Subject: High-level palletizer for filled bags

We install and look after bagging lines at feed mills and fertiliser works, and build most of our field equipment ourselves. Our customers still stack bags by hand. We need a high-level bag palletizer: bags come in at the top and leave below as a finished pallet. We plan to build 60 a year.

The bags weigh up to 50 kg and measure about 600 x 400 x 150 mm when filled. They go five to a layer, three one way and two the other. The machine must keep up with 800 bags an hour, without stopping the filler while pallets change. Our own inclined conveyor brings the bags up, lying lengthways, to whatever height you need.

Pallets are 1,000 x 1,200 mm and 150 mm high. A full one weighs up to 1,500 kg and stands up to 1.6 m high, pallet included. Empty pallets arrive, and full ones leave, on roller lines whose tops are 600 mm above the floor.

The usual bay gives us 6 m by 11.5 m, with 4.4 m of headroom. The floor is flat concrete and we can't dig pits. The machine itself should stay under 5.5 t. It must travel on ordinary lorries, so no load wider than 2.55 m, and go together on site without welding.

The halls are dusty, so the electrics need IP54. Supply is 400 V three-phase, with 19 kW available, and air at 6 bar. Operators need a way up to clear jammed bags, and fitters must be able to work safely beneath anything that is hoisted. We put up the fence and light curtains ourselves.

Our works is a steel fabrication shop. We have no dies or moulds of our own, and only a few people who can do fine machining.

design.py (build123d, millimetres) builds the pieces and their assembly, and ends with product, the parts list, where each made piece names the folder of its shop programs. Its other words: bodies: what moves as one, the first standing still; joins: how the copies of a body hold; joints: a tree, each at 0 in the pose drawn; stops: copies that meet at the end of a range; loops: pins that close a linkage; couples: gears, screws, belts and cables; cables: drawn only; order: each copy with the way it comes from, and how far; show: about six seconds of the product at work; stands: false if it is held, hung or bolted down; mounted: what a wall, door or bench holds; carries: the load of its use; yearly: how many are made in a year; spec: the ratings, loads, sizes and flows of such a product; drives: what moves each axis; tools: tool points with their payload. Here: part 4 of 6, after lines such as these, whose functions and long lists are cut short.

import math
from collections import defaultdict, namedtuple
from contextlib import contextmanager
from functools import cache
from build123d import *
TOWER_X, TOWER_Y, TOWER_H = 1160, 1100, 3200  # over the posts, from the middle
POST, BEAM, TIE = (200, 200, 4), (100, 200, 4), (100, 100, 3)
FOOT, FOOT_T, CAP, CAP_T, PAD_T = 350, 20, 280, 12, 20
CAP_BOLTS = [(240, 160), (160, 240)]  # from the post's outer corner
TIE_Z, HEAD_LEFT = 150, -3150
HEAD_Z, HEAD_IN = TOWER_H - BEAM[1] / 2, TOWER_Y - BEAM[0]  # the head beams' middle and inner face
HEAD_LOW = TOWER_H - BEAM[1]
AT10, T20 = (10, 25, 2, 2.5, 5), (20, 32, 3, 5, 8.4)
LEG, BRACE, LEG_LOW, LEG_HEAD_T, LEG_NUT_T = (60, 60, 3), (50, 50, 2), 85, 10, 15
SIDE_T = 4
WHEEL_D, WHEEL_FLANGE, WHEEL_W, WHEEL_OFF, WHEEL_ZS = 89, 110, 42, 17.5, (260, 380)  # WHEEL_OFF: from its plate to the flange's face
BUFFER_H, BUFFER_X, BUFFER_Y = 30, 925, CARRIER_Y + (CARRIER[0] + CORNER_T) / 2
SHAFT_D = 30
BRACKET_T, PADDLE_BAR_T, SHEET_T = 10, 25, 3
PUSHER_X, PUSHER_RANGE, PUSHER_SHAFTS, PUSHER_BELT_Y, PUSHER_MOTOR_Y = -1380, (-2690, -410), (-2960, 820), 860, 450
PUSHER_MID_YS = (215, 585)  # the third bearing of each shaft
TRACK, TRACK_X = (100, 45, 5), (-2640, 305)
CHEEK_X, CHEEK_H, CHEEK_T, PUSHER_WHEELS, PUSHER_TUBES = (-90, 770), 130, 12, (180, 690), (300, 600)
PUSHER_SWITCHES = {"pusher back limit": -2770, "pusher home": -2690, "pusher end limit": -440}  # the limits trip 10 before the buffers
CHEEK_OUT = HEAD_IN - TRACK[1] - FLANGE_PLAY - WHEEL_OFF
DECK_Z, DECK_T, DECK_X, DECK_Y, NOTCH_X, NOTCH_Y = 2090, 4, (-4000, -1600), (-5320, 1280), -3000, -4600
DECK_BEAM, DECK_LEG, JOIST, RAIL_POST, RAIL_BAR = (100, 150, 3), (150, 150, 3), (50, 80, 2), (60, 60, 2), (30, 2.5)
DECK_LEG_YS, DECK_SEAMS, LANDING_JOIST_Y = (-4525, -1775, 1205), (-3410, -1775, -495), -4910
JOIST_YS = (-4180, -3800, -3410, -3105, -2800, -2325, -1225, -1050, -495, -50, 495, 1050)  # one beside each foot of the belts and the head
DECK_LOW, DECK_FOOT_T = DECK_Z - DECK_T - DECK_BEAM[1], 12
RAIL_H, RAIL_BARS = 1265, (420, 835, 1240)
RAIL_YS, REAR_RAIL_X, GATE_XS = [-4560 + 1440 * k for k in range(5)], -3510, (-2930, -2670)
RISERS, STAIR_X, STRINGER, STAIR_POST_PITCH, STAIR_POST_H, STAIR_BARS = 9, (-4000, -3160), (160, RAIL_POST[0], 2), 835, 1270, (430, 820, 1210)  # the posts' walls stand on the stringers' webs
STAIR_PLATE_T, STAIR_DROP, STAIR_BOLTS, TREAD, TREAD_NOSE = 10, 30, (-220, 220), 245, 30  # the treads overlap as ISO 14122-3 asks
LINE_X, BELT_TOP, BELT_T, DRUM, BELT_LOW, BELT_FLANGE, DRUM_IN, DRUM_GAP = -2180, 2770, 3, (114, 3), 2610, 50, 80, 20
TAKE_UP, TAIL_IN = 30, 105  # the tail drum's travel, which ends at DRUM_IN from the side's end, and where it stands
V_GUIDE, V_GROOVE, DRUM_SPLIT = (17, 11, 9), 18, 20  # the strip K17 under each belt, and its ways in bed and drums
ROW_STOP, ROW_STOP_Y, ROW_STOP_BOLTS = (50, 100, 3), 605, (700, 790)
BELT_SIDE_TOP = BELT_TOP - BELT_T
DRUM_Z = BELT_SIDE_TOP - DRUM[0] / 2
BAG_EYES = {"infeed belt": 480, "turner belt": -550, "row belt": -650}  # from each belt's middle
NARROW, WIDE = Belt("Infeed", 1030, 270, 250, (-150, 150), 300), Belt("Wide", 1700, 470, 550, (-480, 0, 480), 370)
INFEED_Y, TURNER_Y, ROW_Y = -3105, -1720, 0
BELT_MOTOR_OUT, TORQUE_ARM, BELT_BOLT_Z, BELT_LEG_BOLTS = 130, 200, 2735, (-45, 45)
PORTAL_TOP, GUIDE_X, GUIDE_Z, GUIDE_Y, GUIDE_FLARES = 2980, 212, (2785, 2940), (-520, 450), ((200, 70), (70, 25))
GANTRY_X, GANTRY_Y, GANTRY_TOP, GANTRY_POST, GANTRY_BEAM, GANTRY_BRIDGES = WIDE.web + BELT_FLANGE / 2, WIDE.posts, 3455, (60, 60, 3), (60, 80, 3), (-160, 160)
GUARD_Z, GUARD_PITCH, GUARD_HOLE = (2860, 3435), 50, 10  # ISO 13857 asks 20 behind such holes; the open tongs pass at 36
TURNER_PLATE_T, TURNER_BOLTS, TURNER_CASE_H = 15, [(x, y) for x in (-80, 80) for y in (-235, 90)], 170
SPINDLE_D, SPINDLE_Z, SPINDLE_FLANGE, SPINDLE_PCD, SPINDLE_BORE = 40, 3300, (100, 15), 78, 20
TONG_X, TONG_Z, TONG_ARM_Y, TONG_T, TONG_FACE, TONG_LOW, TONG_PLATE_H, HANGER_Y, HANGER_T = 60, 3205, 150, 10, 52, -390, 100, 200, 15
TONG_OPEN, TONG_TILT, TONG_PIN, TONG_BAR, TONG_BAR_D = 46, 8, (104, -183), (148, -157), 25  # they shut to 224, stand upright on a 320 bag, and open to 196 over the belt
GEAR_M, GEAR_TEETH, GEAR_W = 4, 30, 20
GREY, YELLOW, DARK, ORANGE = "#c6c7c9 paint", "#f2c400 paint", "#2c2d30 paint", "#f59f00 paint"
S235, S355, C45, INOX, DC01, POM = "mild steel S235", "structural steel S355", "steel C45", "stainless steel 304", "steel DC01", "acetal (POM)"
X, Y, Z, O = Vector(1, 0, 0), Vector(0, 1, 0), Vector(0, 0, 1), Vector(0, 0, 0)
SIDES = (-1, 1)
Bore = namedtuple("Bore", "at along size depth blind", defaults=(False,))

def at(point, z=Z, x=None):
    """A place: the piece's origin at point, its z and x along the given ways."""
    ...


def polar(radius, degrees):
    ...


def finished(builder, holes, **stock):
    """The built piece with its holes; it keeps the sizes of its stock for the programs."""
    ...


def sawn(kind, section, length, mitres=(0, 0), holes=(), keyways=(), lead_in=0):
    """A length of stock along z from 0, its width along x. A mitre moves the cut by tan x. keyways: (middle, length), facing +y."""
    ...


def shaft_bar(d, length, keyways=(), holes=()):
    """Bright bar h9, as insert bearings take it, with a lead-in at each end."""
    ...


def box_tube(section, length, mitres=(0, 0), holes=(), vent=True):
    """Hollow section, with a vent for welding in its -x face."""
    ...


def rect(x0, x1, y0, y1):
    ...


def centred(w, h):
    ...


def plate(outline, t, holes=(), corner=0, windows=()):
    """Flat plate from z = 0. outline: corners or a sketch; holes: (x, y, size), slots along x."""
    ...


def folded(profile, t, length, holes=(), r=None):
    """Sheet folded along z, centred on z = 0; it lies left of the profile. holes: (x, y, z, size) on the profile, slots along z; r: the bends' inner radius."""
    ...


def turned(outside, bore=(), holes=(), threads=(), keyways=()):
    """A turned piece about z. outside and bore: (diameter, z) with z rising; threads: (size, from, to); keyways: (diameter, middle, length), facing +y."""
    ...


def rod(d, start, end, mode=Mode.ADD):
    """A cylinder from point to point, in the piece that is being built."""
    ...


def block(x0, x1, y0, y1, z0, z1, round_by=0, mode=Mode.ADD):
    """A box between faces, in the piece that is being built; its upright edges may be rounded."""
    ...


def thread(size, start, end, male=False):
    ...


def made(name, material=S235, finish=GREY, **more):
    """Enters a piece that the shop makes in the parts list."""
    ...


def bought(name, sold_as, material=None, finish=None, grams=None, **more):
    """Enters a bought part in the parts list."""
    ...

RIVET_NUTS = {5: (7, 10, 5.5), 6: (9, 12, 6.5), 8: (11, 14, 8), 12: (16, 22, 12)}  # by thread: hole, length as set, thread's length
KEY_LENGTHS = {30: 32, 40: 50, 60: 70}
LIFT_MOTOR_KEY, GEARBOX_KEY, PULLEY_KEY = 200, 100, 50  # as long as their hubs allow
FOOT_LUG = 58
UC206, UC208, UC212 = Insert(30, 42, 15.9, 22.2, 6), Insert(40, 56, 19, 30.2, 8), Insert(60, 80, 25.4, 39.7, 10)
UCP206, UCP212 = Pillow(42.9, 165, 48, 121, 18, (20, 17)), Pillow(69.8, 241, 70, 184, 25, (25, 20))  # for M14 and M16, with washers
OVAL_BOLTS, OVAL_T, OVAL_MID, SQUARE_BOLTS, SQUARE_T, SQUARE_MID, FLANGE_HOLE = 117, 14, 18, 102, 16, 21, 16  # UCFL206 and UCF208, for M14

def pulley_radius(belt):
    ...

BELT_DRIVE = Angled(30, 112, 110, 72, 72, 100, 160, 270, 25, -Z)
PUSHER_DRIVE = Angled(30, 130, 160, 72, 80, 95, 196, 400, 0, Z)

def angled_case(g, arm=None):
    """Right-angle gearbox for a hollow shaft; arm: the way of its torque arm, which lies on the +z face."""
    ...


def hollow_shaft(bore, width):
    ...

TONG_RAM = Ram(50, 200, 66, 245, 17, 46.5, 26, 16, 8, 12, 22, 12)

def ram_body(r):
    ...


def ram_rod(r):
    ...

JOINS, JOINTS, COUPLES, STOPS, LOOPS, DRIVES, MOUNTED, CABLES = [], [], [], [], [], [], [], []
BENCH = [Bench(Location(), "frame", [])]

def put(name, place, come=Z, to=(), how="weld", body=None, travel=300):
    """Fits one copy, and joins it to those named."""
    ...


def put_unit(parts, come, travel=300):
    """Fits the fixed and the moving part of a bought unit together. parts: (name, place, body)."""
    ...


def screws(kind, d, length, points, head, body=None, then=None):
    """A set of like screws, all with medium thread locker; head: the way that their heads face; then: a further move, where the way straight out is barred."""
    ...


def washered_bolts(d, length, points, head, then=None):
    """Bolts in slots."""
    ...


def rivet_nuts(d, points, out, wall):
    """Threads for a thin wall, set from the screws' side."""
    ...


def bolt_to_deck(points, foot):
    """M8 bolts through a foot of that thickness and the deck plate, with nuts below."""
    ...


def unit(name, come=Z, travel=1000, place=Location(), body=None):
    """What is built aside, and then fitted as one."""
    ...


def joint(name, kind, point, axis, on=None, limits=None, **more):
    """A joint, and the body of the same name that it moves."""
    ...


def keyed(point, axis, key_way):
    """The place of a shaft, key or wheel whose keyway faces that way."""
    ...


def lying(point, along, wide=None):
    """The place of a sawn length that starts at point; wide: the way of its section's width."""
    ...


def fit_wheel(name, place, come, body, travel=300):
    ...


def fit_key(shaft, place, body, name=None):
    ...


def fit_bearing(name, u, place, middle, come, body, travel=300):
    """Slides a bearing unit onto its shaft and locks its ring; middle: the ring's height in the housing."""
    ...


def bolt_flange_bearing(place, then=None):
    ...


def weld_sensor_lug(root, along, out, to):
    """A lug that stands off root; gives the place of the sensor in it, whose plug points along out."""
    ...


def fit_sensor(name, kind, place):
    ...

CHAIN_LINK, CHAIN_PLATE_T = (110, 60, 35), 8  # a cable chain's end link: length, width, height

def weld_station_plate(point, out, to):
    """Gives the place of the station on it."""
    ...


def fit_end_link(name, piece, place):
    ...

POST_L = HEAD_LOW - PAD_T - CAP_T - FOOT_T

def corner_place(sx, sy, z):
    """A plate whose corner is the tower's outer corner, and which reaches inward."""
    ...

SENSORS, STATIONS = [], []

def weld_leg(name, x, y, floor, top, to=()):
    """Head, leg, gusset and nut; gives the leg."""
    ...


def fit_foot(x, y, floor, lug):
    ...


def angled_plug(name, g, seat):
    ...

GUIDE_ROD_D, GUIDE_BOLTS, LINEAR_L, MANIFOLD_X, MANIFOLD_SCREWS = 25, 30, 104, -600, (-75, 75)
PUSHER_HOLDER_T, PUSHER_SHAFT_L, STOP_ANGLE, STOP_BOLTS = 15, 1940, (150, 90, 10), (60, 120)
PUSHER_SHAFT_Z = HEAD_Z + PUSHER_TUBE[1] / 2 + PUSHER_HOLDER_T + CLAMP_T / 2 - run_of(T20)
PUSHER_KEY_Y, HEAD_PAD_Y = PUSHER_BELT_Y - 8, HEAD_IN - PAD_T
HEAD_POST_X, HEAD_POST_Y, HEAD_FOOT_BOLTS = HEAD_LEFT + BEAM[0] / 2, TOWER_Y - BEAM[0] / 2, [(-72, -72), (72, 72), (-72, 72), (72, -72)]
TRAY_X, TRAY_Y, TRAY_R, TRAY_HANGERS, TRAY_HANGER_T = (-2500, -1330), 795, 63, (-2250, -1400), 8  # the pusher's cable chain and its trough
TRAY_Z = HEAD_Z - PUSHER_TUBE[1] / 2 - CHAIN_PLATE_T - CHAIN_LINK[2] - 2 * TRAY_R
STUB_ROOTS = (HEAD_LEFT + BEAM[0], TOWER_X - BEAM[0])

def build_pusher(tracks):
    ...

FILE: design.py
def build_head():
    with unit("head", Z, 1500):
        long = [put("Long head beam", lying((HEAD_POST_X if s < 0 else TOWER_X - BEAM[0] / 2, s * HEAD_POST_Y, HEAD_Z), -s * X, s * Y)) for s in SIDES[:1]]
        ends = [put("End head beam", lying((x, -s * HEAD_POST_Y, HEAD_Z), s * Y, s * X), s * X, long) for s, x in zip(SIDES, (HEAD_POST_X, TOWER_X - BEAM[0] / 2))]
        long.append(put("Long head beam", lying((TOWER_X - BEAM[0] / 2, HEAD_POST_Y, HEAD_Z), -X, Y), Y, ends))
        tracks, stops = [], []
        for s, beam in zip(SIDES, long):
            for sx in SIDES:
                put("Head pad", corner_place(sx, s, HEAD_LOW - PAD_T), -Z, beam)
            post = put("Head post", at((HEAD_POST_X, s * HEAD_POST_Y, DECK_Z + DECK_FOOT_T), Z, -Y), -Z, [beam, ends[0]])
            STATIONS.append((f"{'front' if s < 0 else 'rear'} head post stop", weld_station_plate((HEAD_LEFT, s * HEAD_POST_Y, HEAD_LOW - 150), -X, post)))
            put("Head foot", Pos(HEAD_POST_X, s * HEAD_POST_Y, DECK_Z), -Z, post)
            tracks.append(put("Track", lying((TRACK_X[0], s * HEAD_IN, HEAD_Z + (TRACK[0] - WHEEL_D) / 2 - TRACK[2]), X, s * Z), -s * Y, beam))
            for x in PUSHER_SHAFTS:
                put("Bearing pad", at((x, s * HEAD_IN, PUSHER_SHAFT_Z), -s * Y, X), -s * Y, beam)
            for e, x in ((1, PUSHER_RANGE[0] + CHEEK_X[0] - BUFFER_H - STOP_ANGLE[2]), (-1, PUSHER_RANGE[1] + CHEEK_X[1] + BUFFER_H)):
                put("Stop pad", at((x, s * HEAD_IN, HEAD_Z), -s * Y, X), -s * Y, beam)
                stops.append((s, e, x))
        arm = Vector(PUSHER_SHAFTS[1] + TORQUE_ARM, PUSHER_MOTOR_Y - PUSHER_DRIVE.width / 2, PUSHER_SHAFT_Z)
        put("Torque lug", at(arm, Y, X), -X, ends[1])
        for e, name, root, x, y, beam in zip(SIDES, ("Idler stub", "Drive stub"), STUB_ROOTS, PUSHER_SHAFTS, PUSHER_MID_YS, ends):
            stub = put(name, lying((root, y, PUSHER_SHAFT_Z), -e * X, Y), -e * X, beam)
            put("Slide shaft pad", at((x + e * UCP206.height, y, PUSHER_SHAFT_Z), e * X, Z), -e * X, stub)
        switches = {name: weld_sensor_lug((x, HEAD_IN, TOWER_H - 17), -Y, Z, long[1]) for name, x in PUSHER_SWITCHES.items()}
        hangers = [put("Trough hanger", at((x, 0, 0), X, Y), -Z, long[1]) for x in TRAY_HANGERS]
        trough = put("Chain trough", at((sum(TRAY_X) / 2, TRAY_Y, TRAY_Z), X, Y), -Y, hangers)
        link = at((TRAY_X[1] + 140, TRAY_Y, TRAY_Z), Z, -X)
        put("Chain plate", link * Pos(0, 0, -CHAIN_PLATE_T), -Z, trough)
        fit_end_link("pusher fixed", "Pusher cable chain", link)
        cheeks, clamps = build_pusher(tracks)
        buffers = {}
        for s, e, x in stops:
            put("Stop angle", at((x, s * HEAD_PAD_Y, HEAD_Z + s * 35), -s * Z, X), -Z, travel=120)
            screws("Bolt", 12, 25, [(x + b, s * (HEAD_PAD_Y - STOP_ANGLE[2]), HEAD_Z) for b in STOP_BOLTS], -s * Y)
            buffers[e] = put("Buffer", at((x + STOP_ANGLE[2] * (e > 0), s * (CHEEK_OUT - CHEEK_T / 2), HEAD_Z), e * X), [e * X * 14, -s * Y * 100, Z * 300])
        pulleys = {}
        for end, x, middle, body in zip(SIDES, PUSHER_SHAFTS, PUSHER_MID_YS, ("pusher idler shaft", "pusher shaft")):
            on_shaft = lambda y, e=1: keyed((x, y, PUSHER_SHAFT_Z), e * Y, -Z)
            seats = [keyed((x, s * HEAD_PAD_Y, PUSHER_SHAFT_Z), -s * Y, -Z) for s in SIDES]
            joint(body, "hinge", (x, 0, PUSHER_SHAFT_Z), Y)
            with unit(body, Z, 500):
                put("Pusher shaft", on_shaft(-PUSHER_SHAFT_L / 2), body=body)
                if body == "pusher shaft":
                    fit_key(SHAFT_D, on_shaft(PUSHER_MOTOR_Y), body, "Gearbox key")
                    case = at((x, PUSHER_MOTOR_Y, PUSHER_SHAFT_Z), -Y, X)
                    motor = put_unit([("Pusher motor", case, None), ("Pusher motor shaft", on_shaft(PUSHER_MOTOR_Y), body)], Y, 800)
                    angled_plug("pusher", PUSHER_DRIVE, case)
                fit_bearing("Pillow block", UC206, keyed((x, middle, PUSHER_SHAFT_Z), Y, end * X), 0, Y, body, 850)
                for s, seat in zip(SIDES, seats):
                    fit_key(SHAFT_D, on_shaft(s * PUSHER_KEY_Y), body, "Pulley key")
                    pulleys[body, s] = fit_wheel("Pusher pulley", on_shaft(s * PUSHER_BELT_Y, -s), s * Y, body)
                    fit_bearing("Flange bearing", UC206, seat, OVAL_MID, s * Y, body)
            for seat in seats:
                bolt_flange_bearing(seat, Z * 250)
            for s in SIDES:
                washered_bolts(14, 35, [(x + end * (UCP206.height - UCP206.foot), middle, PUSHER_SHAFT_Z + s * UCP206.bolts / 2)], -end * X, then=s * Z * 300)
        screws("Bolt", 12, 20, [arm - Y * 6], -Y)
        belts = [put("Pusher belt", at((PUSHER_SHAFTS[0], s * PUSHER_BELT_Y, PUSHER_SHAFT_Z), -Y, X), "threaded") for s in SIDES]
        for name, place in switches.items():
            fit_sensor(name, "Proximity switch", place)
    for sx in SIDES:
        for sy in SIDES:
            for (x, y), out in zip(CAP_BOLTS, (sy * Y, sx * X)):
                screws("Bolt", 16, 30, [(sx * (TOWER_X - x), sy * (TOWER_Y - y), FOOT_T + POST_L)], -Z, then=out * 300)
    bolt_to_deck([(HEAD_POST_X + x, s * HEAD_POST_Y + y) for s in SIDES for x, y in HEAD_FOOT_BOLTS], DECK_FOOT_T)
    COUPLES.extend([
        {"follows": "pusher shaft", "drive": "pusher", "ratio": round(math.degrees(1 / pulley_radius(T20)), 4), "between": [pulleys["pusher shaft", 1], clamps[1]], "belt": belts[1]},
        *[{"follows": "pusher idler shaft", "drive": "pusher shaft", "between": [pulleys["pusher idler shaft", s], pulleys["pusher shaft", s]], "belt": belt} for s, belt in zip(SIDES, belts)]])
    STOPS.extend({"joint": "pusher", "at": x - PUSHER_X, "between": [cheeks[1], buffers[e]]} for x, e in zip(PUSHER_RANGE, (1, -1)))
    DRIVES.append({"joint": "pusher", "by": motor, "rated": 2000, "peak": 3200, "speed": 1000, "brake": True})


# ---------------------------------------------------------------- platform, rails and stair
DECK_MID = DECK_LOW + DECK_BEAM[1] / 2
DECK_IN = DECK_BEAM[0] / 2  # from the deck's edge to a beam's middle
DECK_LEFT, DECK_RIGHT, DECK_FRONT, DECK_REAR = DECK_X[0] + DECK_IN, DECK_X[1] - DECK_IN, DECK_Y[0] + DECK_IN, DECK_Y[1] - DECK_IN
DECK_SPAN = DECK_X[1] - DECK_X[0] - 2 * DECK_BEAM[0]
CONVEYORS = [("infeed belt", NARROW, INFEED_Y), ("turner belt", WIDE, TURNER_Y), ("row belt", WIDE, ROW_Y)]
DECK_WINDOW = (-1850, 100, 160, 200)  # the cables' way up
GUSSET_W, GUSSET_LOW, GUSSET_T = 225, 1810, 6
STAIR_TOP = NOTCH_Y - PAD_T - STAIR_PLATE_T
STAIR_W, STAIR_FOOT_T = STAIR_X[1] - STAIR_X[0], 6
SLOPE, SLOPE_UP = Vector(0, 1, 1).normalized(), Vector(0, -1, 1).normalized()
STRINGER_END = DECK_Z - STAIR_DROP - STRINGER[0] / math.sqrt(2)  # the height of its middle at the top
STAIR_BAY = (STAIR_POST_PITCH - RAIL_POST[0]) * math.sqrt(2)
TROUGH_X, TROUGH_Y = (-3430, -1800), 1190
# Legs, rails and screen frame bolt to the deck, which travels flat
LEG_BOLTS = [(s * 45, z) for s in SIDES for z in (1840, 1905)]
SPIGOT, SPIGOT_L, SPIGOT_BOLTS = (50, 50, 4), 200, (50, 170)
HANGER_BOLTS, HANGER_HEAD_T = (-42, 42), 8

RAIL_STATION_Z = 1040  # the stations on the rail, over the deck


def belt_feet(belt, middle):
    return [(LINE_X + s * (belt.web + BELT_FLANGE / 2), middle + e * belt.legs, -s) for s in SIDES for e in SIDES]


def deck_plate(k):
    y0, y1 = [DECK_Y[0], *DECK_SEAMS, DECK_Y[1]][k:k + 2]
    holes = [(x + s * FOOT_LUG, y) for _, belt, middle in CONVEYORS for x, y, s in belt_feet(belt, middle)]
    holes += [(HEAD_POST_X + x, s * HEAD_POST_Y + y) for s in SIDES for x, y in HEAD_FOOT_BOLTS]
    outline = rect(*DECK_X, y0, y1) if k else [(NOTCH_X, y0), (DECK_X[1], y0), (DECK_X[1], y1), (DECK_X[0], y1), (DECK_X[0], NOTCH_Y), (NOTCH_X, NOTCH_Y)]
    return plate(outline, DECK_T, [(x, y, 9) for x, y in holes if y0 < y < y1], windows=[DECK_WINDOW] * (y0 < DECK_WINDOW[1] < y1))


DECK_PLATES = ["Front deck plate", "Infeed deck plate", "Turner deck plate", "Rear deck plate"]
DECK_GREY = "#aeb0b3 paint"


@made("Front deck plate", finish=DECK_GREY)
def make_front_deck_plate():
    return deck_plate(0)


@made("Infeed deck plate", finish=DECK_GREY)
def make_infeed_deck_plate():
    return deck_plate(1)


@made("Turner deck plate", finish=DECK_GREY)
def make_turner_deck_plate():
    return deck_plate(2)


@made("Rear deck plate", finish=DECK_GREY)
def make_rear_deck_plate():
    return deck_plate(3)


@made("Near right deck beam")
def make_near_right_deck_beam():  # butt-welded to the far one behind the middle gusset
    return box_tube(DECK_BEAM, DECK_LEG_YS[1] - DECK_FRONT, (-45, 0))


@made("Far right deck beam")
def make_far_right_deck_beam():
    holes = [Bore((HANGER_X - DECK_RIGHT, DECK_BEAM[1] / 2, y + bolt - DECK_LEG_YS[1]), -Y, RIVET_NUTS[12][0], DECK_BEAM[2]) for y in HANGER_YS for bolt in HANGER_BOLTS]
    return box_tube(DECK_BEAM, DECK_REAR - DECK_LEG_YS[1], (0, 45), holes)


@made("Rear deck beam")
def make_rear_deck_beam():
    return box_tube(DECK_BEAM, DECK_RIGHT - DECK_LEFT, (-45, 45))


@made("Left deck beam")
def make_left_deck_beam():
    return box_tube(DECK_BEAM, DECK_REAR - NOTCH_Y - DECK_IN, (-45, 45))


@made("Stair beam")
def make_stair_beam():
    tips = [Bore((DECK_BEAM[0] / 2, 0, sum(STAIR_X) / 2 + x - DECK_LEFT), -X, 18, DECK_BEAM[2]) for x in STAIR_BOLTS]  # room for the stair's bolts
    return box_tube(DECK_BEAM, DECK_SPAN + DECK_IN, (-45, 0), tips)


@made("Front deck beam")
def make_front_deck_beam():
    return box_tube(DECK_BEAM, DECK_RIGHT - NOTCH_X - DECK_IN, (-45, 45))


@made("Notch beam")
def make_notch_beam():
    return box_tube(DECK_BEAM, NOTCH_Y - DECK_FRONT, (0, 45))


@made("Cross deck beam")
def make_cross_deck_beam():
    return box_tube(DECK_BEAM, DECK_SPAN)


@made("Joist")
def make_joist():
    return box_tube(JOIST, DECK_SPAN)


@made("Landing joist")
def make_landing_joist():
    return box_tube(JOIST, DECK_X[1] - NOTCH_X - 2 * DECK_BEAM[0])


@made("Deck leg")
def make_deck_leg():
    return box_tube(DECK_LEG, DECK_LOW - DECK_FOOT_T, holes=[Bore((DECK_LEG[0] / 2, y, z - DECK_FOOT_T), -X, RIVET_NUTS[12][0], DECK_LEG[2]) for y, z in LEG_BOLTS], vent=False)


@made("Deck foot")
def make_deck_foot():
    return plate(centred(260, 260), DECK_FOOT_T, [(a * 103, b * 103, 18) for a in SIDES for b in SIDES], 8)  # for M16 anchors


def gusset(left, right):
    top, half = DECK_Z - 12, DECK_LEG[0] / 2 - 8
    return plate([(-half, GUSSET_LOW), (half, GUSSET_LOW), *[(right, DECK_LOW)] * (right > half), (right, top), (-left, top), (-left, DECK_LOW)], GUSSET_T, [(y, z, 13) for y, z in LEG_BOLTS], 4)


@made("Gusset")
def make_gusset():
    return gusset(GUSSET_W, GUSSET_W)


@made("Corner gusset")
def make_corner_gusset():
    return gusset(GUSSET_W, DECK_LEG[0] / 2 - 8)


@made("Kick plate", DC01)
def make_kick_plate():
    return folded([(40, 210), (0, 210), (0, 0), (60, 0)], 2, TROUGH_X[1] - TROUGH_X[0])


@made("Rail post", finish=YELLOW)
def make_rail_post():
    return box_tube(RAIL_POST, RAIL_H - STAIR_FOOT_T, holes=[Bore((RAIL_POST[0] / 2, 0, z), -X, 9, RAIL_POST[2]) for z in SPIGOT_BOLTS], vent=False)


@made("Rail spigot", finish=YELLOW)
def make_rail_spigot():
    return box_tube(SPIGOT, SPIGOT_L, holes=[Bore((SPIGOT[0] / 2, 0, z), -X, RIVET_NUTS[8][0], SPIGOT[2]) for z in SPIGOT_BOLTS], vent=False)


@made("Rail foot", finish=YELLOW)
def make_rail_foot():
    return plate(centred(RAIL_POST[0] + 10, RAIL_POST[1] + 10), STAIR_FOOT_T, corner=6)


@made("Rail cap", finish=YELLOW)
def make_rail_cap():
    return plate(centred(*RAIL_POST[:2]), 2, corner=4)


@made("Long rail bar", finish=YELLOW)
def make_long_rail_bar():
    return sawn("tube", RAIL_BAR, RAIL_YS[1] - RAIL_YS[0] - RAIL_POST[0])


@made("Rear rail bar", finish=YELLOW)
def make_rear_rail_bar():
    return sawn("tube", RAIL_BAR, REAR_RAIL_X - DECK_X[0] - 1.5 * RAIL_POST[0] - 5)


@made("Short rail bar", finish=YELLOW)
def make_short_rail_bar():
    return sawn("tube", RAIL_BAR, GATE_XS[1] - GATE_XS[0] - RAIL_POST[0])


@made("Short rail sill", finish=YELLOW)
def make_short_rail_sill():
    return box_tube(BRACE, GATE_XS[1] - GATE_XS[0] - RAIL_POST[0])


@made("Stair pad")
def make_stair_pad():
    return plate(centred(STAIR_BOLTS[1] * 2 + 60, 60), PAD_T, [(x, 0, "M16") for x in STAIR_BOLTS], 5)


@made("Stair head plate")
def make_stair_head_plate():
    half, inner, low, top = STAIR_W / 2, STAIR_W / 2 - STRINGER[1] + 2, DECK_LOW - DECK_MID - 110, DECK_Z - DECK_MID
    outline = [(-half, low), (-inner, low), (-inner, -70), (inner, -70), (inner, low), (half, low), (half, top), (-half, top)]
    return plate(outline, STAIR_PLATE_T, [(x, 0, 18) for x in STAIR_BOLTS], 4)


@made("Stringer")
def make_stringer():
    return box_tube(STRINGER, (STRINGER_END - STAIR_FOOT_T) * math.sqrt(2), (-45, 45))


@made("Stair foot")
def make_stair_foot():  # the anchors stand beside the stringer
    return plate(rect(-125, 170, -35, 85), STAIR_FOOT_T, [(x, 62, 14) for x in (-60, 140)], 6)


@made("Tread")
def make_tread():
    return folded([(TREAD, 30), (TREAD, 0), (0, 0), (0, -35)], 3, STAIR_W - 2 * STRINGER[1])


@made("Stair post", finish=YELLOW)
def make_stair_post():
    return box_tube(RAIL_POST, STAIR_POST_H, (45, 0))


@made("Stair bar", finish=YELLOW)
def make_stair_bar():
    return sawn("tube", RAIL_BAR, STAIR_BAY, (45, 45))


@made("Stair sill", finish=YELLOW)
def make_stair_sill():
    return box_tube(BRACE, STAIR_BAY, (45, 45))


def weld_rail_post(name, point, height, to=(), face=Y):
    post = put(name, at(point, Z, face), Z, to)
    put("Rail cap", Pos(Vector(point) + Z * height), Z, post, travel=50)
    return post


RAIL_X, GATE_Y, RAIL_LOW = DECK_X[0] + RAIL_POST[0] / 2 + 5, DECK_Y[0] + RAIL_POST[0] / 2 + 5, DECK_Z + STAIR_FOOT_T
RAIL_STANDS = [*[(RAIL_X, y, X) for y in RAIL_YS], (REAR_RAIL_X, RAIL_YS[-1], -Y), *[(x, GATE_Y, Y) for x in GATE_XS]]  # each with the side of its bolts


def build_rails():
    half = RAIL_POST[0] / 2
    stand = lambda x, y, face: weld_rail_post("Rail post", (x, y, RAIL_LOW), RAIL_H - STAIR_FOOT_T, face=face)
    with unit("long rail", Z, SPIGOT_L + 50):
        posts = [stand(*RAIL_STANDS[0])]
        for x, y, face in RAIL_STANDS[1:6]:
            name, start, along = ("Long rail bar", (x, y - half), -Y) if x == RAIL_X else ("Rear rail bar", (x - half, y), -X)
            bars = [put(name, lying((*start, DECK_Z + z), along), -along, posts[-1]) for z in RAIL_BARS]
            posts.append(weld_rail_post("Rail post", (x, y, RAIL_LOW), RAIL_H - STAIR_FOOT_T, bars, face))
        STATIONS.append(("stair head stop", weld_station_plate((RAIL_X + half, RAIL_YS[0], DECK_Z + RAIL_STATION_Z), X, posts[0])))
        STATIONS.append(("operator panel", weld_station_plate((RAIL_X + half, RAIL_YS[2], DECK_Z + RAIL_STATION_Z), X, posts[2]), "Operator panel"))
    with unit("short rail", Z, SPIGOT_L + 50):
        post = stand(*RAIL_STANDS[6])
        rows = (("Short rail sill", 50), *[("Short rail bar", z) for z in RAIL_BARS[:2]], ("Short rail sill", RAIL_BARS[2] - 5))
        bars = [put(name, lying((GATE_XS[0] + half, GATE_Y, DECK_Z + z), X, Z), X, post) for name, z in rows]
        weld_rail_post("Rail post", (GATE_XS[1], GATE_Y, RAIL_LOW), RAIL_H - STAIR_FOOT_T, bars)
    for x, y, face in RAIL_STANDS:
        screws("Bolt", 8, 16, [Vector(x, y, RAIL_LOW + z) + face * half for z in SPIGOT_BOLTS], face)


def build_platform():
    for s, x in zip(SIDES, DECK_X):
        for y in DECK_LEG_YS:
            foot = put("Deck foot", Pos(x - s * DECK_LEG[0] / 2, y, 0), Z, travel=50)
            leg = put("Deck leg", at((x - s * DECK_LEG[0] / 2, y, DECK_FOOT_T), Z, s * X), Z, foot, travel=50)
            rivet_nuts(12, [(x, y + across, z) for across, z in LEG_BOLTS], s * X, leg)
            MOUNTED.append(foot)
    with unit("deck", [Z * 20, -Y * 7000]):
        near = put("Near right deck beam", lying((DECK_RIGHT, DECK_FRONT, DECK_MID), Y, X))
        far = put("Far right deck beam", lying((DECK_RIGHT, DECK_LEG_YS[1], DECK_MID), Y, X), Z, near)
        right = lambda y: [near] * (y <= DECK_LEG_YS[1]) + [far] * (y >= DECK_LEG_YS[1])
        rear = put("Rear deck beam", lying((DECK_RIGHT, DECK_REAR, DECK_MID), -X, Y), Z, far)
        left = put("Left deck beam", lying((DECK_LEFT, DECK_REAR, DECK_MID), -Y, -X), Z, rear)
        stair = put("Stair beam", lying((DECK_LEFT, NOTCH_Y + DECK_IN, DECK_MID), X, -Y), Z, [left, near])
        front = put("Front deck beam", lying((NOTCH_X + DECK_IN, DECK_FRONT, DECK_MID), X, -Y), Z, near)
        notch = put("Notch beam", lying((NOTCH_X + DECK_IN, NOTCH_Y, DECK_MID), -Y, -X), Z, [front, stair])
        joists = {DECK_LEG_YS[1]: put("Cross deck beam", lying((DECK_LEFT + DECK_IN, DECK_LEG_YS[1], DECK_MID), X, Y), Z, [left, near, far]), NOTCH_Y: stair, DECK_FRONT: front, DECK_REAR: rear}
        joist_z = DECK_Z - DECK_T - JOIST[1] / 2
        joists[LANDING_JOIST_Y] = put("Landing joist", lying((NOTCH_X + DECK_BEAM[0], LANDING_JOIST_Y, joist_z), X, Y), Z, [notch, near])
        for y in JOIST_YS:
            joists[y] = put("Joist", lying((DECK_LEFT + DECK_IN, y, joist_z), X, Y), Z, [left, *right(y)])
        for s, x in zip(SIDES, DECK_X):
            for k, y in enumerate(DECK_LEG_YS):
                end = 1 if k == 2 else -1 if (s, k) == (-1, 0) else 0
                put("Corner gusset" if end else "Gusset", at((x + (s - (end or s)) * GUSSET_T / 2, y, 0), (end or s) * X, (end or s) * Y), s * X, right(y) if s > 0 else left)
        rivet_nuts(12, [(HANGER_X, y + bolt, DECK_LOW) for y in HANGER_YS for bolt in HANGER_BOLTS], -Z, far)
        put("Stair pad", at((sum(STAIR_X) / 2, NOTCH_Y, DECK_MID), -Y, X), -Y, stair)
        edges = [DECK_Y[0], *DECK_SEAMS, DECK_Y[1]]
        plates = [put(name, Pos(0, 0, DECK_Z - DECK_T), Z, [left, beam, *[joist for y, joist in joists.items() if y0 <= y <= y1]]) for name, beam, y0, y1 in zip(DECK_PLATES, (near, near, far, far), edges, edges[1:])]
        put("Kick plate", at((sum(TROUGH_X) / 2, TROUGH_Y, DECK_Z), X, Y), Z, plates[-1])
        for x, y, face in RAIL_STANDS:
            foot = put("Rail foot", Pos(x, y, DECK_Z), Z, plates[sum(y > seam for seam in DECK_SEAMS)])
            wall = Vector(x, y, RAIL_LOW) + face * (RAIL_POST[0] / 2 - RAIL_POST[2])
            spigot = put("Rail spigot", at(wall - face * SPIGOT[0] / 2, Z, face), Z, foot)
            rivet_nuts(8, [wall + Z * z for z in SPIGOT_BOLTS], face, spigot)
    for s, x in zip(SIDES, DECK_X):
        screws("Bolt", 12, 30, [(x + s * GUSSET_T, y + across, z) for y in DECK_LEG_YS for across, z in LEG_BOLTS], s * X)
    build_rails()
    hang_screen_frame()


def build_stair():
    edge = lambda y: DECK_Z - STAIR_DROP - (STAIR_TOP - y)  # the height of the stringers' upper edge
    middle, half = sum(STAIR_X) / 2, RAIL_POST[0] / 2
    xs, start = [middle + s * (STAIR_W - STRINGER[1]) / 2 for s in SIDES], STAIR_TOP - STRINGER_END + STAIR_FOOT_T
    with unit("stair", -Y, 1500):
        head = put("Stair head plate", at((middle, STAIR_TOP + STAIR_PLATE_T, DECK_MID), -Y, X))
        stringers = [put("Stringer", lying((x, start, STAIR_FOOT_T), SLOPE, SLOPE_UP), -Y, head) for x in xs]
        for s, x, stringer in zip(SIDES, xs, stringers):
            MOUNTED.append(put("Stair foot", at((x, start, STAIR_FOOT_T * (s > 0)), -s * Z, Y), -Z, stringer))
        for k in range(1, RISERS):
            z = round(k * DECK_Z / RISERS)
            put("Tread", at((middle, z - edge(0) - TREAD_NOSE, z), X, Y), -Y, stringers)
        ys = [STAIR_TOP - half - k * STAIR_POST_PITCH for k in (2, 1, 0)]
        for s, x, stringer in zip(SIDES, xs, stringers):
            posts = [weld_rail_post("Stair post", (x, y, edge(y)), STAIR_POST_H, stringer) for y in ys]
            for k, y in enumerate(ys[:-1]):
                for name, z in (("Stair sill", BRACE[0] / math.sqrt(2)), *[("Stair bar", z) for z in STAIR_BARS]):
                    put(name, lying((x, y + half, edge(y + half) + z), SLOPE, SLOPE_UP), s * X, posts[k:k + 2])
    screws("Bolt", 16, 30, [(middle + x, STAIR_TOP, DECK_MID) for x in STAIR_BOLTS], -Y)


# ---------------------------------------------------------------- bag belts
BELT_MOTORS = {NARROW: "worm gear motor 0.75 kW 400 V, ratio 17, 82 rpm, 65 N m, hollow shaft 30, with torque arm", WIDE: "worm gear motor 1.1 kW 400 V, ratio 7.5, 186 rpm, 48 N m, hollow shaft 30, with torque arm"}
DISC_T, NUT_PLATE_T, BED_T, BED_DOWN, JOURNAL = 8, 12, 3, 50, 46
OVAL_TIP, JACK_L, JACK_LUG_T, BED_CLEAR = OVAL_BOLTS / 2 + 15.5, 60, 12, 82  # BED_CLEAR: from a drum's axis to the bed
BELT_STAND_Z, PORTAL_POST, HANGER, PORTAL_T = 2540, (30, 30, 2), (25, 25), 8
STAND_OFF_L = BELT_MOTOR_OUT - BELT_DRIVE.width / 2 - 6 - SIDE_T


def belt_side(b):
    """Both ends are slotted alike, so that one piece serves left and right."""
    h, mid, slot = BELT_SIDE_TOP - BELT_LOW, DRUM_Z - BELT_LOW, b.length / 2 - DRUM_IN - TAKE_UP / 2
    holes = [(0, mid, e * slot + z, (wide, wide + TAKE_UP)) for e in SIDES for z, wide in ((0, 32), (-OVAL_BOLTS / 2, 15), (OVAL_BOLTS / 2, 15))]
    holes += [(0, BELT_BOLT_Z - BELT_LOW, y, 7) for y in b.bolts]
    holes += [(BELT_FLANGE / 2, z, e * b.legs + bolt, d) for z, d in ((0, 9), (h, 14)) for e in SIDES for bolt in BELT_LEG_BOLTS]  # screw below, driver above
    seats = [*[b.posts + bolt for bolt in BELT_LEG_BOLTS], *ROW_STOP_BOLTS * (b is WIDE)]
    holes += [(BELT_FLANGE / 2, h, e * y, RIVET_NUTS[8][0]) for e in SIDES for y in seats]
    return folded([(BELT_FLANGE, h), (0, h), (0, 0), (BELT_FLANGE, 0)], SIDE_T, b.length, holes)


def belt_bed(b):
    """Its middle lies TAKE_UP / 2 toward the head."""
    holes = [(s * b.web, BELT_BOLT_Z - BELT_SIDE_TOP, y + TAKE_UP / 2, RIVET_NUTS[6][0]) for s in SIDES for y in b.bolts]
    profile = [(b.web, -BED_DOWN), (b.web, 0), (V_GROOVE, 0), (0, -V_GROOVE), (-V_GROOVE, 0), (-b.web, 0), (-b.web, -BED_DOWN)]
    return folded(profile, BED_T, b.length - 2 * (DRUM_IN + BED_CLEAR) - TAKE_UP, holes)


def flat_belt(b):
    span, (wide, high, tip) = b.length - DRUM_IN - TAIL_IN, V_GUIDE
    with BuildPart() as loop:
        with BuildSketch():
            SlotCenterToCenter(span, DRUM[0] + 2 * BELT_T)
            SlotCenterToCenter(span - 0.4, DRUM[0], mode=Mode.SUBTRACT)  # drawn tight
        extrude(amount=b.web - DRUM_GAP - 6, both=True)
        for across, deep in ((wide, high / 2), (tip, high)):  # the strip's slanted flanks are drawn as two steps
            with BuildSketch():
                SlotCenterToCenter(span, DRUM[0] + BELT_T)
                SlotCenterToCenter(span, DRUM[0] - 2 * deep, mode=Mode.SUBTRACT)
            extrude(amount=across / 2, both=True)
    return loop.part


def drive_shaft(b):
    """From the near journal's end to the gearbox's far end."""
    key_at = 2 * b.web + JOURNAL + BELT_MOTOR_OUT
    return shaft_bar(SHAFT_D, key_at + BELT_DRIVE.width / 2, [(key_at, GEARBOX_KEY)])


@made("Infeed belt side")
def make_infeed_belt_side():
    return belt_side(NARROW)


@made("Wide belt side")
def make_wide_belt_side():
    return belt_side(WIDE)


@made("Infeed belt bed", "galvanised steel DX51D", "zinc steel")
def make_infeed_belt_bed():
    return belt_bed(NARROW)


@made("Wide belt bed", "galvanised steel DX51D", "zinc steel")
def make_wide_belt_bed():
    return belt_bed(WIDE)


@made("Infeed drum tube", finish="zinc steel")
def make_infeed_drum_tube():
    return sawn("tube", DRUM, NARROW.web - DRUM_GAP - DRUM_SPLIT / 2)


@made("Wide drum tube", finish="zinc steel")
def make_wide_drum_tube():
    return sawn("tube", DRUM, WIDE.web - DRUM_GAP - DRUM_SPLIT / 2)


@made("Infeed tail shaft", S355, "zinc steel")
def make_infeed_tail_shaft():
    return shaft_bar(SHAFT_D, 2 * (NARROW.web + JOURNAL))


@made("Wide tail shaft", S355, "zinc steel")
def make_wide_tail_shaft():
    return shaft_bar(SHAFT_D, 2 * (WIDE.web + JOURNAL))


@made("Infeed drive shaft", S355, "zinc steel")
def make_infeed_drive_shaft():
    return drive_shaft(NARROW)


@made("Wide drive shaft", S355, "zinc steel")
def make_wide_drive_shaft():
    return drive_shaft(WIDE)


@made("Infeed stand tie")
def make_infeed_stand_tie():
    return box_tube(BRACE, 2 * NARROW.web + BELT_FLANGE - LEG[0])


@made("Wide stand tie")
def make_wide_stand_tie():
    return box_tube(BRACE, 2 * WIDE.web + BELT_FLANGE - LEG[0])


for _b in (NARROW, WIDE):
    bought(f"{_b.name} belt", f"PVC conveyor belt, 3 thick, {2 * (_b.web - DRUM_GAP - 6)} wide, with guide strip K17 and a hook joint", "rubber", "black rubber", round(_b.web * _b.length * 0.0135))(lambda b=_b: flat_belt(b))
    bought(f"{_b.name} belt motor", BELT_MOTORS[_b], "aluminium", DARK, 18000)(lambda: angled_case(BELT_DRIVE, Y))
    bought(f"{_b.name} belt motor shaft", BELT_MOTORS[_b], "steel", "steel", 1500)(lambda: hollow_shaft(SHAFT_D, BELT_DRIVE.width))


@made("Infeed stand rail")
def make_infeed_stand_rail():
    return box_tube(BRACE, 2 * NARROW.legs - LEG[1])


@made("Wide stand rail")
def make_wide_stand_rail():
    long = 2 * WIDE.legs - LEG[1]
    return box_tube((40, 100, 2), long, holes=[Bore((20, 0, long / 2 + z), -X, 45, 2) for z in (-320, 0, 320)], vent=False)


@made("Belt leg")
def make_belt_leg():
    return box_tube(LEG, BELT_LOW - LEG_HEAD_T - LEG_LOW - DECK_Z, vent=False)


@made("Drum disc", finish="zinc steel")
def make_drum_disc():
    with BuildSketch() as disc:
        Circle(DRUM[0] / 2 - DRUM[1] - 0.15)
    return plate(disc.sketch, DISC_T, [(0, 0, SHAFT_D + 0.3), (34, 0, 8)])


@made("Nut plate", finish="zinc steel")
def make_nut_plate():
    return plate(centred(146, 56), NUT_PLATE_T, [(0, 0, 34), *[(s * OVAL_BOLTS / 2, 0, "M14") for s in SIDES]], 8)


@made("Take up lug")
def make_take_up_lug():
    return plate(rect(0, 30, -20, 20), JACK_LUG_T, [(12, 0, "M10")], 2)


@made("Bearing stop")
def make_bearing_stop():  # takes the belt's pull at the head
    return plate(rect(0, OVAL_T, -15, 15), JACK_LUG_T, corner=2)


@made("Post plate")
def make_post_plate():
    return plate(centred(LEG[0], 120), LEG_HEAD_T, [(0, y, 10) for y in BELT_LEG_BOLTS], 4)


@made("Row stop")
def make_row_stop():
    return box_tube(ROW_STOP, 2 * (WIDE.web + BELT_FLANGE), vent=False)


@made("Row stop foot")
def make_row_stop_foot():  # the slots move the stop back for a longer row
    return plate(rect(ROW_STOP_Y, ROW_STOP_BOLTS[1] + 20, -BELT_FLANGE / 2, BELT_FLANGE / 2), LEG_HEAD_T, [(y - 15, 0, (10, 40)) for y in ROW_STOP_BOLTS], 4)


@made("Torque stud")
def make_torque_stud():
    return turned([(28, 0), (30, 1), (30, STAND_OFF_L - 1), (28, STAND_OFF_L)], holes=[Bore((0, 0, STAND_OFF_L), -Z, "M12", 20, True)])


@made("Portal post", finish="#dcdddf paint")
def make_portal_post():
    return box_tube(PORTAL_POST, PORTAL_TOP - BELT_SIDE_TOP - LEG_HEAD_T)


@made("Portal bar", finish="#dcdddf paint")
def make_portal_bar():
    return plate(centred(2 * NARROW.web + BELT_FLANGE + 44, 44), PORTAL_T, [(s * (GUIDE_X - 15), 0, (9, 100)) for s in SIDES], 5)


@made("Guide hanger", finish="#dcdddf paint")
def make_guide_hanger():
    long = PORTAL_TOP - GUIDE_Z[0] - 60
    return sawn("rect", HANGER, long, holes=[Bore((0, 0, long), -Z, "M8", 20, True)])


@made("Bag guide", DC01, "#3b3c3e paint")
def make_bag_guide():
    (start, end), (mouth, tail) = GUIDE_Y, GUIDE_FLARES  # its mouth is a little wider than the belt
    return folded([(start, mouth[1]), (start + mouth[0], 0), (end - tail[0], 0), (end, tail[1])], 2, GUIDE_Z[1] - GUIDE_Z[0])


@bought("Clamping lever", "adjustable hand lever with stud M8 x 25", "zinc", "black paint", 110, threads=[thread("M8", O, -Z * 25, True)])
def make_clamping_lever():
    with BuildPart() as lever:
        rod(8, O, -Z * 25)
        rod(18, O, Z * 14)
        rod(23, Z * 14, Z * 38)
        rod(13, Z * 26, Vector(78, 0, 56))
    return lever.part


def weld_stand(b):
    x = b.web + BELT_FLANGE / 2
    legs = {(s, e): weld_leg("Belt leg", s * x, e * b.legs, DECK_Z, BELT_LOW) for s in SIDES for e in SIDES}
    for e in SIDES:
        put(f"{b.name} stand tie", lying((LEG[0] / 2 - x, e * b.legs, BELT_STAND_Z + 20), X, Z), -Z, [legs[s, e] for s in SIDES], travel=600)
    for s in SIDES:
        put(f"{b.name} stand rail", lying((s * x, LEG[1] / 2 - b.legs, BELT_STAND_Z - 10), Y, s * X), -Z, [legs[s, e] for e in SIDES], travel=600)
    for s, e in legs:
        fit_foot(s * x, e * b.legs, DECK_Z, -s * X)


def on_sides(b, y, z):
    """The places of the screws of four legs or posts."""
    return [(s * (b.web + BELT_FLANGE / 2), e * y + bolt, z) for s in SIDES for e in SIDES for bolt in BELT_LEG_BOLTS]


def fit_row_stop(b):
    with unit("row stop", Z, 100):
        stop = put("Row stop", lying((-b.web - BELT_FLANGE, ROW_STOP_Y + ROW_STOP[0] / 2, BELT_SIDE_TOP + LEG_HEAD_T + ROW_STOP[1] / 2), X, Y))
        for s in SIDES:
            put("Row stop foot", at((s * (b.web + BELT_FLANGE / 2), 0, BELT_SIDE_TOP), Z, Y), -Z, stop)
    washered_bolts(8, 25, [(s * (b.web + BELT_FLANGE / 2), y, BELT_SIDE_TOP + LEG_HEAD_T) for s in SIDES for y in ROW_STOP_BOLTS], Z)


def build_belt(name, b, middle):
    drum_y, tail_y, face = b.length / 2 - DRUM_IN, TAIL_IN - b.length / 2, b.web + SIDE_T
    lug_y = DRUM_IN + TAKE_UP + OVAL_TIP + 1 + JACK_LUG_T - b.length / 2  # its far face
    head, tail = name, f"{name} tail"
    seats = ROW_STOP_BOLTS if middle == ROW_Y else [e * b.posts + bolt for e in SIDES for bolt in BELT_LEG_BOLTS]
    with unit(name, [Z * 20, -X * 100, Z * 1200], place=Pos(LINE_X, middle, 0)):
        weld_stand(b)

        def fit_side(s):
            with unit(f"{name} side {s + 2}", s * X):
                side = put(f"{b.name} belt side", at((s * b.web, 0, BELT_LOW), -s * Y, s * X))
                put("Take up lug", at((s * face, lug_y, DRUM_Z), -Y, s * X), s * X, side)
                put("Bearing stop", at((s * face, drum_y - OVAL_TIP, DRUM_Z), -Y, s * X), s * X, side)
                rivet_nuts(8, [(s * (b.web + BELT_FLANGE / 2), y, BELT_SIDE_TOP) for y in seats], Z, side)
                if s > 0:
                    return None
                put("Torque stud", at((-face, drum_y - TORQUE_ARM, DRUM_Z), -X), -X, side)
                return weld_sensor_lug((-face - 15, BAG_EYES[name], BELT_SIDE_TOP), Z, -X, side)

        eye = fit_side(-1)
        with unit(f"{name} bed", X, 300):
            bed = put(f"{b.name} belt bed", at((0, TAKE_UP / 2, BELT_SIDE_TOP), -Y, X))
            for s in SIDES:
                rivet_nuts(6, [(s * b.web, y, BELT_BOLT_Z) for y in b.bolts], s * X, bed)
        screws("Bolt", 6, 16, [(-face, y, BELT_BOLT_Z) for y in b.bolts], -X)
        drums = {}
        for e, y, body in ((-1, tail_y, tail), (1, drum_y, head)):
            centre = Vector(0, y, DRUM_Z)
            joint(body, "hinge", centre, -X)
            put("Nut plate", at(centre - X * b.web, X, Y), X)
            with unit(f"{body} drum", X, 400, body=body):  # in two halves, with the belt's guide strip between them
                shaft = put(f"{b.name} {'drive' if e > 0 else 'tail'} shaft", keyed(centre + X * (b.web + JOURNAL), -X, Z))
                for s in SIDES:
                    with unit(f"{body} drum half {s + 2}", s * X, 700):
                        drums[e] = put(f"{b.name} drum tube", at(centre + s * X * DRUM_SPLIT / 2, s * X))
                        put("Drum disc", at(centre + s * X * (DRUM_SPLIT / 2 + 2), s * X), -s * X, drums[e], travel=30)
                        JOINS.append([put("Drum disc", at(centre + s * X * (b.web - DRUM_GAP - 6), -s * X), s * X, drums[e], travel=30), shaft, "weld"])
            put("Nut plate", at(centre + X * b.web, -X, Y), X)
        fit_side(1)
        screws("Bolt", 6, 16, [(face, y, BELT_BOLT_Z) for y in b.bolts], X)
        screws("Cap screw", 8, 12, on_sides(b, b.legs, BELT_LOW + SIDE_T), Z)
        BENCH[-1].steps[-1]["travel"] = BELT_TOP - BELT_LOW + 20
        for y, body in ((tail_y, tail), (drum_y, head)):
            for s in SIDES:
                seat = keyed((s * face, y, DRUM_Z), s * X, Z)
                fit_bearing("Flange bearing", UC206, seat, OVAL_MID, s * X, body)
                bolt_flange_bearing(seat)
        for s in SIDES:
            with unit(f"{name} jack screw {s + 2}", [Y * 25, s * X * 150]):
                screws("Bolt", 10, JACK_L, [(s * (face + 12), tail_y + OVAL_TIP + JACK_L, DRUM_Z)], Y)
                put("Nut M10", at((s * (face + 12), lug_y, DRUM_Z), Y), -Y, travel=30)
        if b is NARROW:
            fit_bag_guides(b)
        centre = Vector(-b.web - BELT_MOTOR_OUT, drum_y, DRUM_Z)
        fit_key(SHAFT_D, keyed(centre, -X, Z), head, "Gearbox key")
        case = at(centre, X, Z)
        motor = put_unit([(f"{b.name} belt motor", case, None), (f"{b.name} belt motor shaft", keyed(centre, -X, Z), head)], -X)
        screws("Bolt", 12, 20, [centre + Vector(BELT_DRIVE.width / 2, -TORQUE_ARM, 0)], -X)
        angled_plug(name, BELT_DRIVE, case)
        fit_sensor(f"{name} eye", "Photo eye", eye)
        belt = put(f"{b.name} belt", at((0, (tail_y + drum_y) / 2, DRUM_Z), X, Y), "wound", bed, "rests")
        if middle == ROW_Y:
            fit_row_stop(b)
    bolt_to_deck([(x + s * FOOT_LUG, y) for x, y, s in belt_feet(b, middle)], 6)
    COUPLES.append({"follows": tail, "drive": head, "between": [drums[-1], drums[1]], "belt": belt})
    DRIVES.append({"joint": head, "by": motor, **({"rated": 65, "peak": 100, "speed": 490} if b is NARROW else {"rated": 48, "peak": 75, "speed": 1110})})


def fit_bag_guides(b):
    x, hanger_x = b.web + BELT_FLANGE / 2, GUIDE_X + 2 + HANGER[0] / 2
    for e in SIDES:
        with unit(f"portal {e + 2}"):
            bar = put("Portal bar", Pos(0, e * b.posts, PORTAL_TOP))
            for s in SIDES:
                post = put("Portal post", at((s * x, e * b.posts, BELT_SIDE_TOP + LEG_HEAD_T), Z, s * X), -Z, bar)
                put("Post plate", Pos(s * x, e * b.posts, BELT_SIDE_TOP), -Z, post)
    screws("Bolt", 8, 25, on_sides(b, b.posts, BELT_SIDE_TOP + LEG_HEAD_T), Z)
    for s in SIDES:
        with unit(f"bag guide {s + 2}", [-s * X * 100, -Y * 1100]):
            guide = put("Bag guide", at((s * GUIDE_X, 0, sum(GUIDE_Z) / 2), -s * Z, Y))
            for e in SIDES:
                put("Guide hanger", Pos(s * hanger_x, e * b.posts, GUIDE_Z[0] + 60), s * X, guide)
        for e in SIDES:
            put("Clamping lever", at((s * hanger_x, e * b.posts, PORTAL_TOP + PORTAL_T), Z, -X - Y))


# ---------------------------------------------------------------- bag turner
TURNER_MOTOR = "servo gear motor 1.5 kW 400 V with brake and absolute encoder, offset reducer 25 to 1, 170 N m, hollow shaft 40"
TONG_CYLINDER = "compact pneumatic cylinder ISO 21287, bore 50, stroke 200, with self-adjusting air cushions, clevises, flow controls and reed switches, 1178 N"
GANTRY_LOW, GUARD_T, CROSSHEAD_T, TONG_HUB, AXLE_D = GANTRY_TOP - GANTRY_BEAM[1], 1.5, 12, (35, 7), 20
GUARD_SCREWS = [(s * GANTRY_Y, z) for s in SIDES for z in (GUARD_Z[0] + 25, GANTRY_LOW - 30)]
TURNER_SEAT = GANTRY_TOP + TURNER_PLATE_T
SPINDLE_BOLTS, SPINDLE_KEY_Z = [polar(SPINDLE_PCD / 2, a) for a in (45, 135, 225, 315)], TURNER_SEAT + 87
SERVO_Y, SERVO_TOP, BOW, BOW_R = -170, 450, (35, -270), (135, 185)
TONG_HUB_L = 2 * HANGER_Y - 5  # room for the bushes' flanges and for end play between the welded hangers
BOW_HOLES = (70, 20, -5, -30)  # degrees round the bow
PLATE_MID, PLATE_UP = Vector(TONG_FACE, TONG_LOW + TONG_PLATE_H / 2), Vector(polar(1, 90 - TONG_TILT))
VALVE_SEAT = (250, GANTRY_BRIDGES[1], GANTRY_TOP)


@made("Gantry post")
def make_gantry_post():
    low = BELT_SIDE_TOP + LEG_HEAD_T
    return box_tube(GANTRY_POST, GANTRY_LOW - low, holes=[Bore((GANTRY_POST[0] / 2, 0, z - low), -X, RIVET_NUTS[6][0], GANTRY_POST[2]) for _, z in GUARD_SCREWS[:2]])


@made("Gantry cross beam")
def make_gantry_cross_beam():
    return box_tube(GANTRY_BEAM, 2 * GANTRY_X, (-45, 45))


@made("Gantry side beam")
def make_gantry_side_beam():
    return box_tube(GANTRY_BEAM, 2 * GANTRY_Y, (-45, 45))


@made("Gantry bridge")
def make_gantry_bridge():
    half = GANTRY_X - GANTRY_BEAM[0] / 2
    return box_tube(GANTRY_BEAM, 2 * half, holes=[Bore((0, GANTRY_BEAM[1] / 2, half + VALVE_SEAT[0] + x), -Y, RIVET_NUTS[5][0], GANTRY_BEAM[2]) for x in MANIFOLD_SCREWS])


@made("Turner plate")
def make_turner_plate():
    holes = [(0, 0, 50), *[(a * SQUARE_BOLTS / 2, b * SQUARE_BOLTS / 2, "M14") for a in SIDES for b in SIDES], *[(x, y, 14) for x, y in TURNER_BOLTS]]
    return plate(rect(-125, 125, -275, 175), TURNER_PLATE_T, holes, 10)


@made("Turner guard", DC01, YELLOW)
def make_turner_guard():
    mid, half = sum(GUARD_Z) / 2, GANTRY_Y + 20
    holes = [(i * GUARD_PITCH, mid + (k - 4.5) * GUARD_PITCH, GUARD_HOLE) for i in range(-6, 7) for k in range(10)]
    return plate(rect(-half, half, *GUARD_Z), GUARD_T, holes + [(y, z, 7) for y, z in GUARD_SCREWS], 5)


SPINDLE_NUT_Z = TURNER_SEAT + TURNER_CASE_H + 2


@made("Spindle", C45, "blackened steel")
def make_spindle():
    (flange, t), d = SPINDLE_FLANGE, SPINDLE_D - 0.02
    ring, neck = GANTRY_TOP - SQUARE_MID - UC208.long - SPINDLE_Z, SPINDLE_NUT_Z - 1 - SPINDLE_Z
    outside = [(flange - 2, 0), (flange, 1), (flange, t), (52, t), (52, ring), (d, ring), (d, neck - 1), (d - 2, neck), (27.7, neck), (27.7, neck + 3), (30, neck + 3), (30, neck + 18.5), (27, neck + 20)]
    holes = [Bore((x, y, 0), Z, "M8", t) for x, y in SPINDLE_BOLTS]
    return turned(outside, [(SPINDLE_BORE, 0), (SPINDLE_BORE, neck + 20)], holes, [("M30x1.5", neck + 3, neck + 20)], [(SPINDLE_D, SPINDLE_KEY_Z - SPINDLE_Z, KEY_LENGTHS[SPINDLE_D])])


@made("Crosshead", finish=DARK)
def make_crosshead():
    return plate(centred(220, 2 * (HANGER_Y + HANGER_T + 8)), CROSSHEAD_T, [(0, 0, 26), *[(x, y, 9) for x, y in SPINDLE_BOLTS]], 12, windows=[(0, s * 125, 130, 90) for s in SIDES])


@made("Tong hanger", finish=DARK)
def make_tong_hanger():
    top = SPINDLE_Z - CROSSHEAD_T - TONG_Z
    return plate([(-85, -25), (85, -25), (100, top), (-100, top)], HANGER_T, [(s * TONG_X, 0, "H10.5") for s in SIDES], 4)


@made("Tong axle", C45, "bright steel")
def make_tong_axle():
    return shaft_bar(AXLE_D, 2 * HANGER_Y, holes=[Bore((0, 0, z), way, "M10", 22, True) for z, way in ((0, Z), (2 * HANGER_Y, -Z))])


@made("Tong hub", finish=YELLOW)
def make_tong_hub():
    return sawn("tube", TONG_HUB, TONG_HUB_L, holes=[Bore((0, 0, z), way, "H23", 22) for z, way in ((0, Z), (TONG_HUB_L, -Z))])


@made("Tong arm", finish=YELLOW)
def make_tong_arm():
    """Hub, neck, bow and the nose that carries the plate."""
    back = PLATE_MID + PLATE_UP.cross(Z) * SHEET_T
    low, top = back - PLATE_UP * 46, back + PLATE_UP * 30
    with BuildSketch() as arm:
        with Locations(BOW):
            Circle(BOW_R[1])
            Circle(BOW_R[0], mode=Mode.SUBTRACT)
        Polygon((48, 0), (66, BOW[1] + 100), (100, BOW[1]), (100, low.Y), (260, low.Y), (260, 0), align=None, mode=Mode.INTERSECT)
        Circle(32)
        Polygon((-24, -12), (58, -136), (102, -104), (28, 8), align=None)
        Polygon((top.X, top.Y), (low.X, low.Y), (160, low.Y), (160, low.Y + 45), (top.X + 30, low.Y + 45), align=None)
    holes = [(BOW[0] + x, BOW[1] + z, 16) for x, z in (polar(sum(BOW_R) / 2, a) for a in BOW_HOLES)]
    return plate(arm.sketch, TONG_T, [(0, 0, TONG_HUB[0] + 0.3), (*TONG_BAR, TONG_BAR_D + 0.3), *holes])


@made("Tong bar", finish=YELLOW)
def make_tong_bar():
    return sawn("round", (TONG_BAR_D,), 2 * TONG_ARM_Y + TONG_T)

@made("Tong lug", finish=YELLOW)
def make_tong_lug():  # from the bar to the cylinder's pin
    reach = math.dist(TONG_BAR, TONG_PIN)
    with BuildSketch() as lug:
        Circle(23)
        with Locations((reach / 2, 0)):
            SlotCenterToCenter(reach, 32)
    return plate(lug.sketch, TONG_T, [(0, 0, TONG_BAR_D + 0.3), (reach, 0, "H12")])


@made("Tong plate", finish=YELLOW)
def make_tong_plate():
    return folded([(-245, 25), (-200, 0), (200, 0), (245, 25)], SHEET_T, TONG_PLATE_H)


@made("Tong gear", S355, YELLOW)
def make_tong_gear():
    r, backlash, angle = GEAR_M * GEAR_TEETH / 2, 0.2, math.radians(20)
    base, tip, root = r * math.cos(angle), r + GEAR_M, r - 1.25 * GEAR_M
    involute = lambda a: math.tan(a) - a
    half = lambda radius: math.degrees((math.pi * GEAR_M / 2 - backlash) / (2 * r) + involute(angle) - involute(math.acos(min(base / radius, 1))))
    radii = [base + (tip - base) * k / 4 for k in range(5)]
    with BuildPart() as gear:
        with BuildSketch(mode=Mode.PRIVATE) as tooth:
            with BuildLine():
                for s in SIDES:
                    Spline(*[polar(radius, s * half(radius)) for radius in radii])
                    Line(polar(base, s * half(base)), polar(root - 1, s * half(base)))
                ThreePointArc(polar(tip, -half(tip)), (tip, 0), polar(tip, half(tip)))
                Line(polar(root - 1, -half(base)), polar(root - 1, half(base)))
            make_face()
        with BuildSketch():
            Circle(root)
            with PolarLocations(0, GEAR_TEETH):
                add(tooth.sketch)
            Circle(TONG_HUB[0] / 2 + 0.05, mode=Mode.SUBTRACT)
        extrude(amount=GEAR_W)
    return finished(gear, [], process="hob", tip=2 * tip, bore=TONG_HUB[0] + 0.1, backlash=backlash)


@bought("Turner motor", TURNER_MOTOR, "cast iron", DARK, 30000, threads=[thread("M12", (x, y, 0), (x, y, 22)) for x, y in TURNER_BOLTS])
def make_turner_motor():
    with BuildPart() as case:
        block(-100, 100, -260, 112, 0, TURNER_CASE_H - 20, 30)
        rod(130, O, Z * TURNER_CASE_H)
        rod(160, (0, SERVO_Y, 100), (0, SERVO_Y, 200))
        rod(115, (0, SERVO_Y, 200), (0, SERVO_Y, 250))
        block(-72, 72, SERVO_Y - 72, SERVO_Y + 72, 250, 275, 12)
        block(-65, 65, SERVO_Y - 65, SERVO_Y + 65, 275, SERVO_TOP - 50, 18)
        block(-70, 70, SERVO_Y - 70, SERVO_Y + 70, SERVO_TOP - 50, SERVO_TOP, 22)
        for z in (330, SERVO_TOP - 25):
            rod(30, (0, SERVO_Y, z), (0, SERVO_Y - 100, z))  # power and encoder sockets
        rod(1.5 * SPINDLE_D + 0.1, O, Z * TURNER_CASE_H, Mode.SUBTRACT)
        rod(2.4 * SPINDLE_D + 0.2, Z * (SPINDLE_KEY_Z - TURNER_SEAT - 15.1), Z * (SPINDLE_KEY_Z - TURNER_SEAT + 15.1), Mode.SUBTRACT)
        for x, y in TURNER_BOLTS:
            rod(12, (x, y, 0), (x, y, 22), Mode.SUBTRACT)
    return case.part


bought("Turner motor shaft", TURNER_MOTOR, "steel", "steel", 3000)(lambda: hollow_shaft(SPINDLE_D, TURNER_CASE_H - 4))
bought("Tong cylinder", TONG_CYLINDER, "aluminium", "#3b3c3e paint", 1600)(lambda: ram_body(TONG_RAM))
bought("Tong cylinder rod", TONG_CYLINDER, "steel", "chrome", 650)(lambda: ram_rod(TONG_RAM))
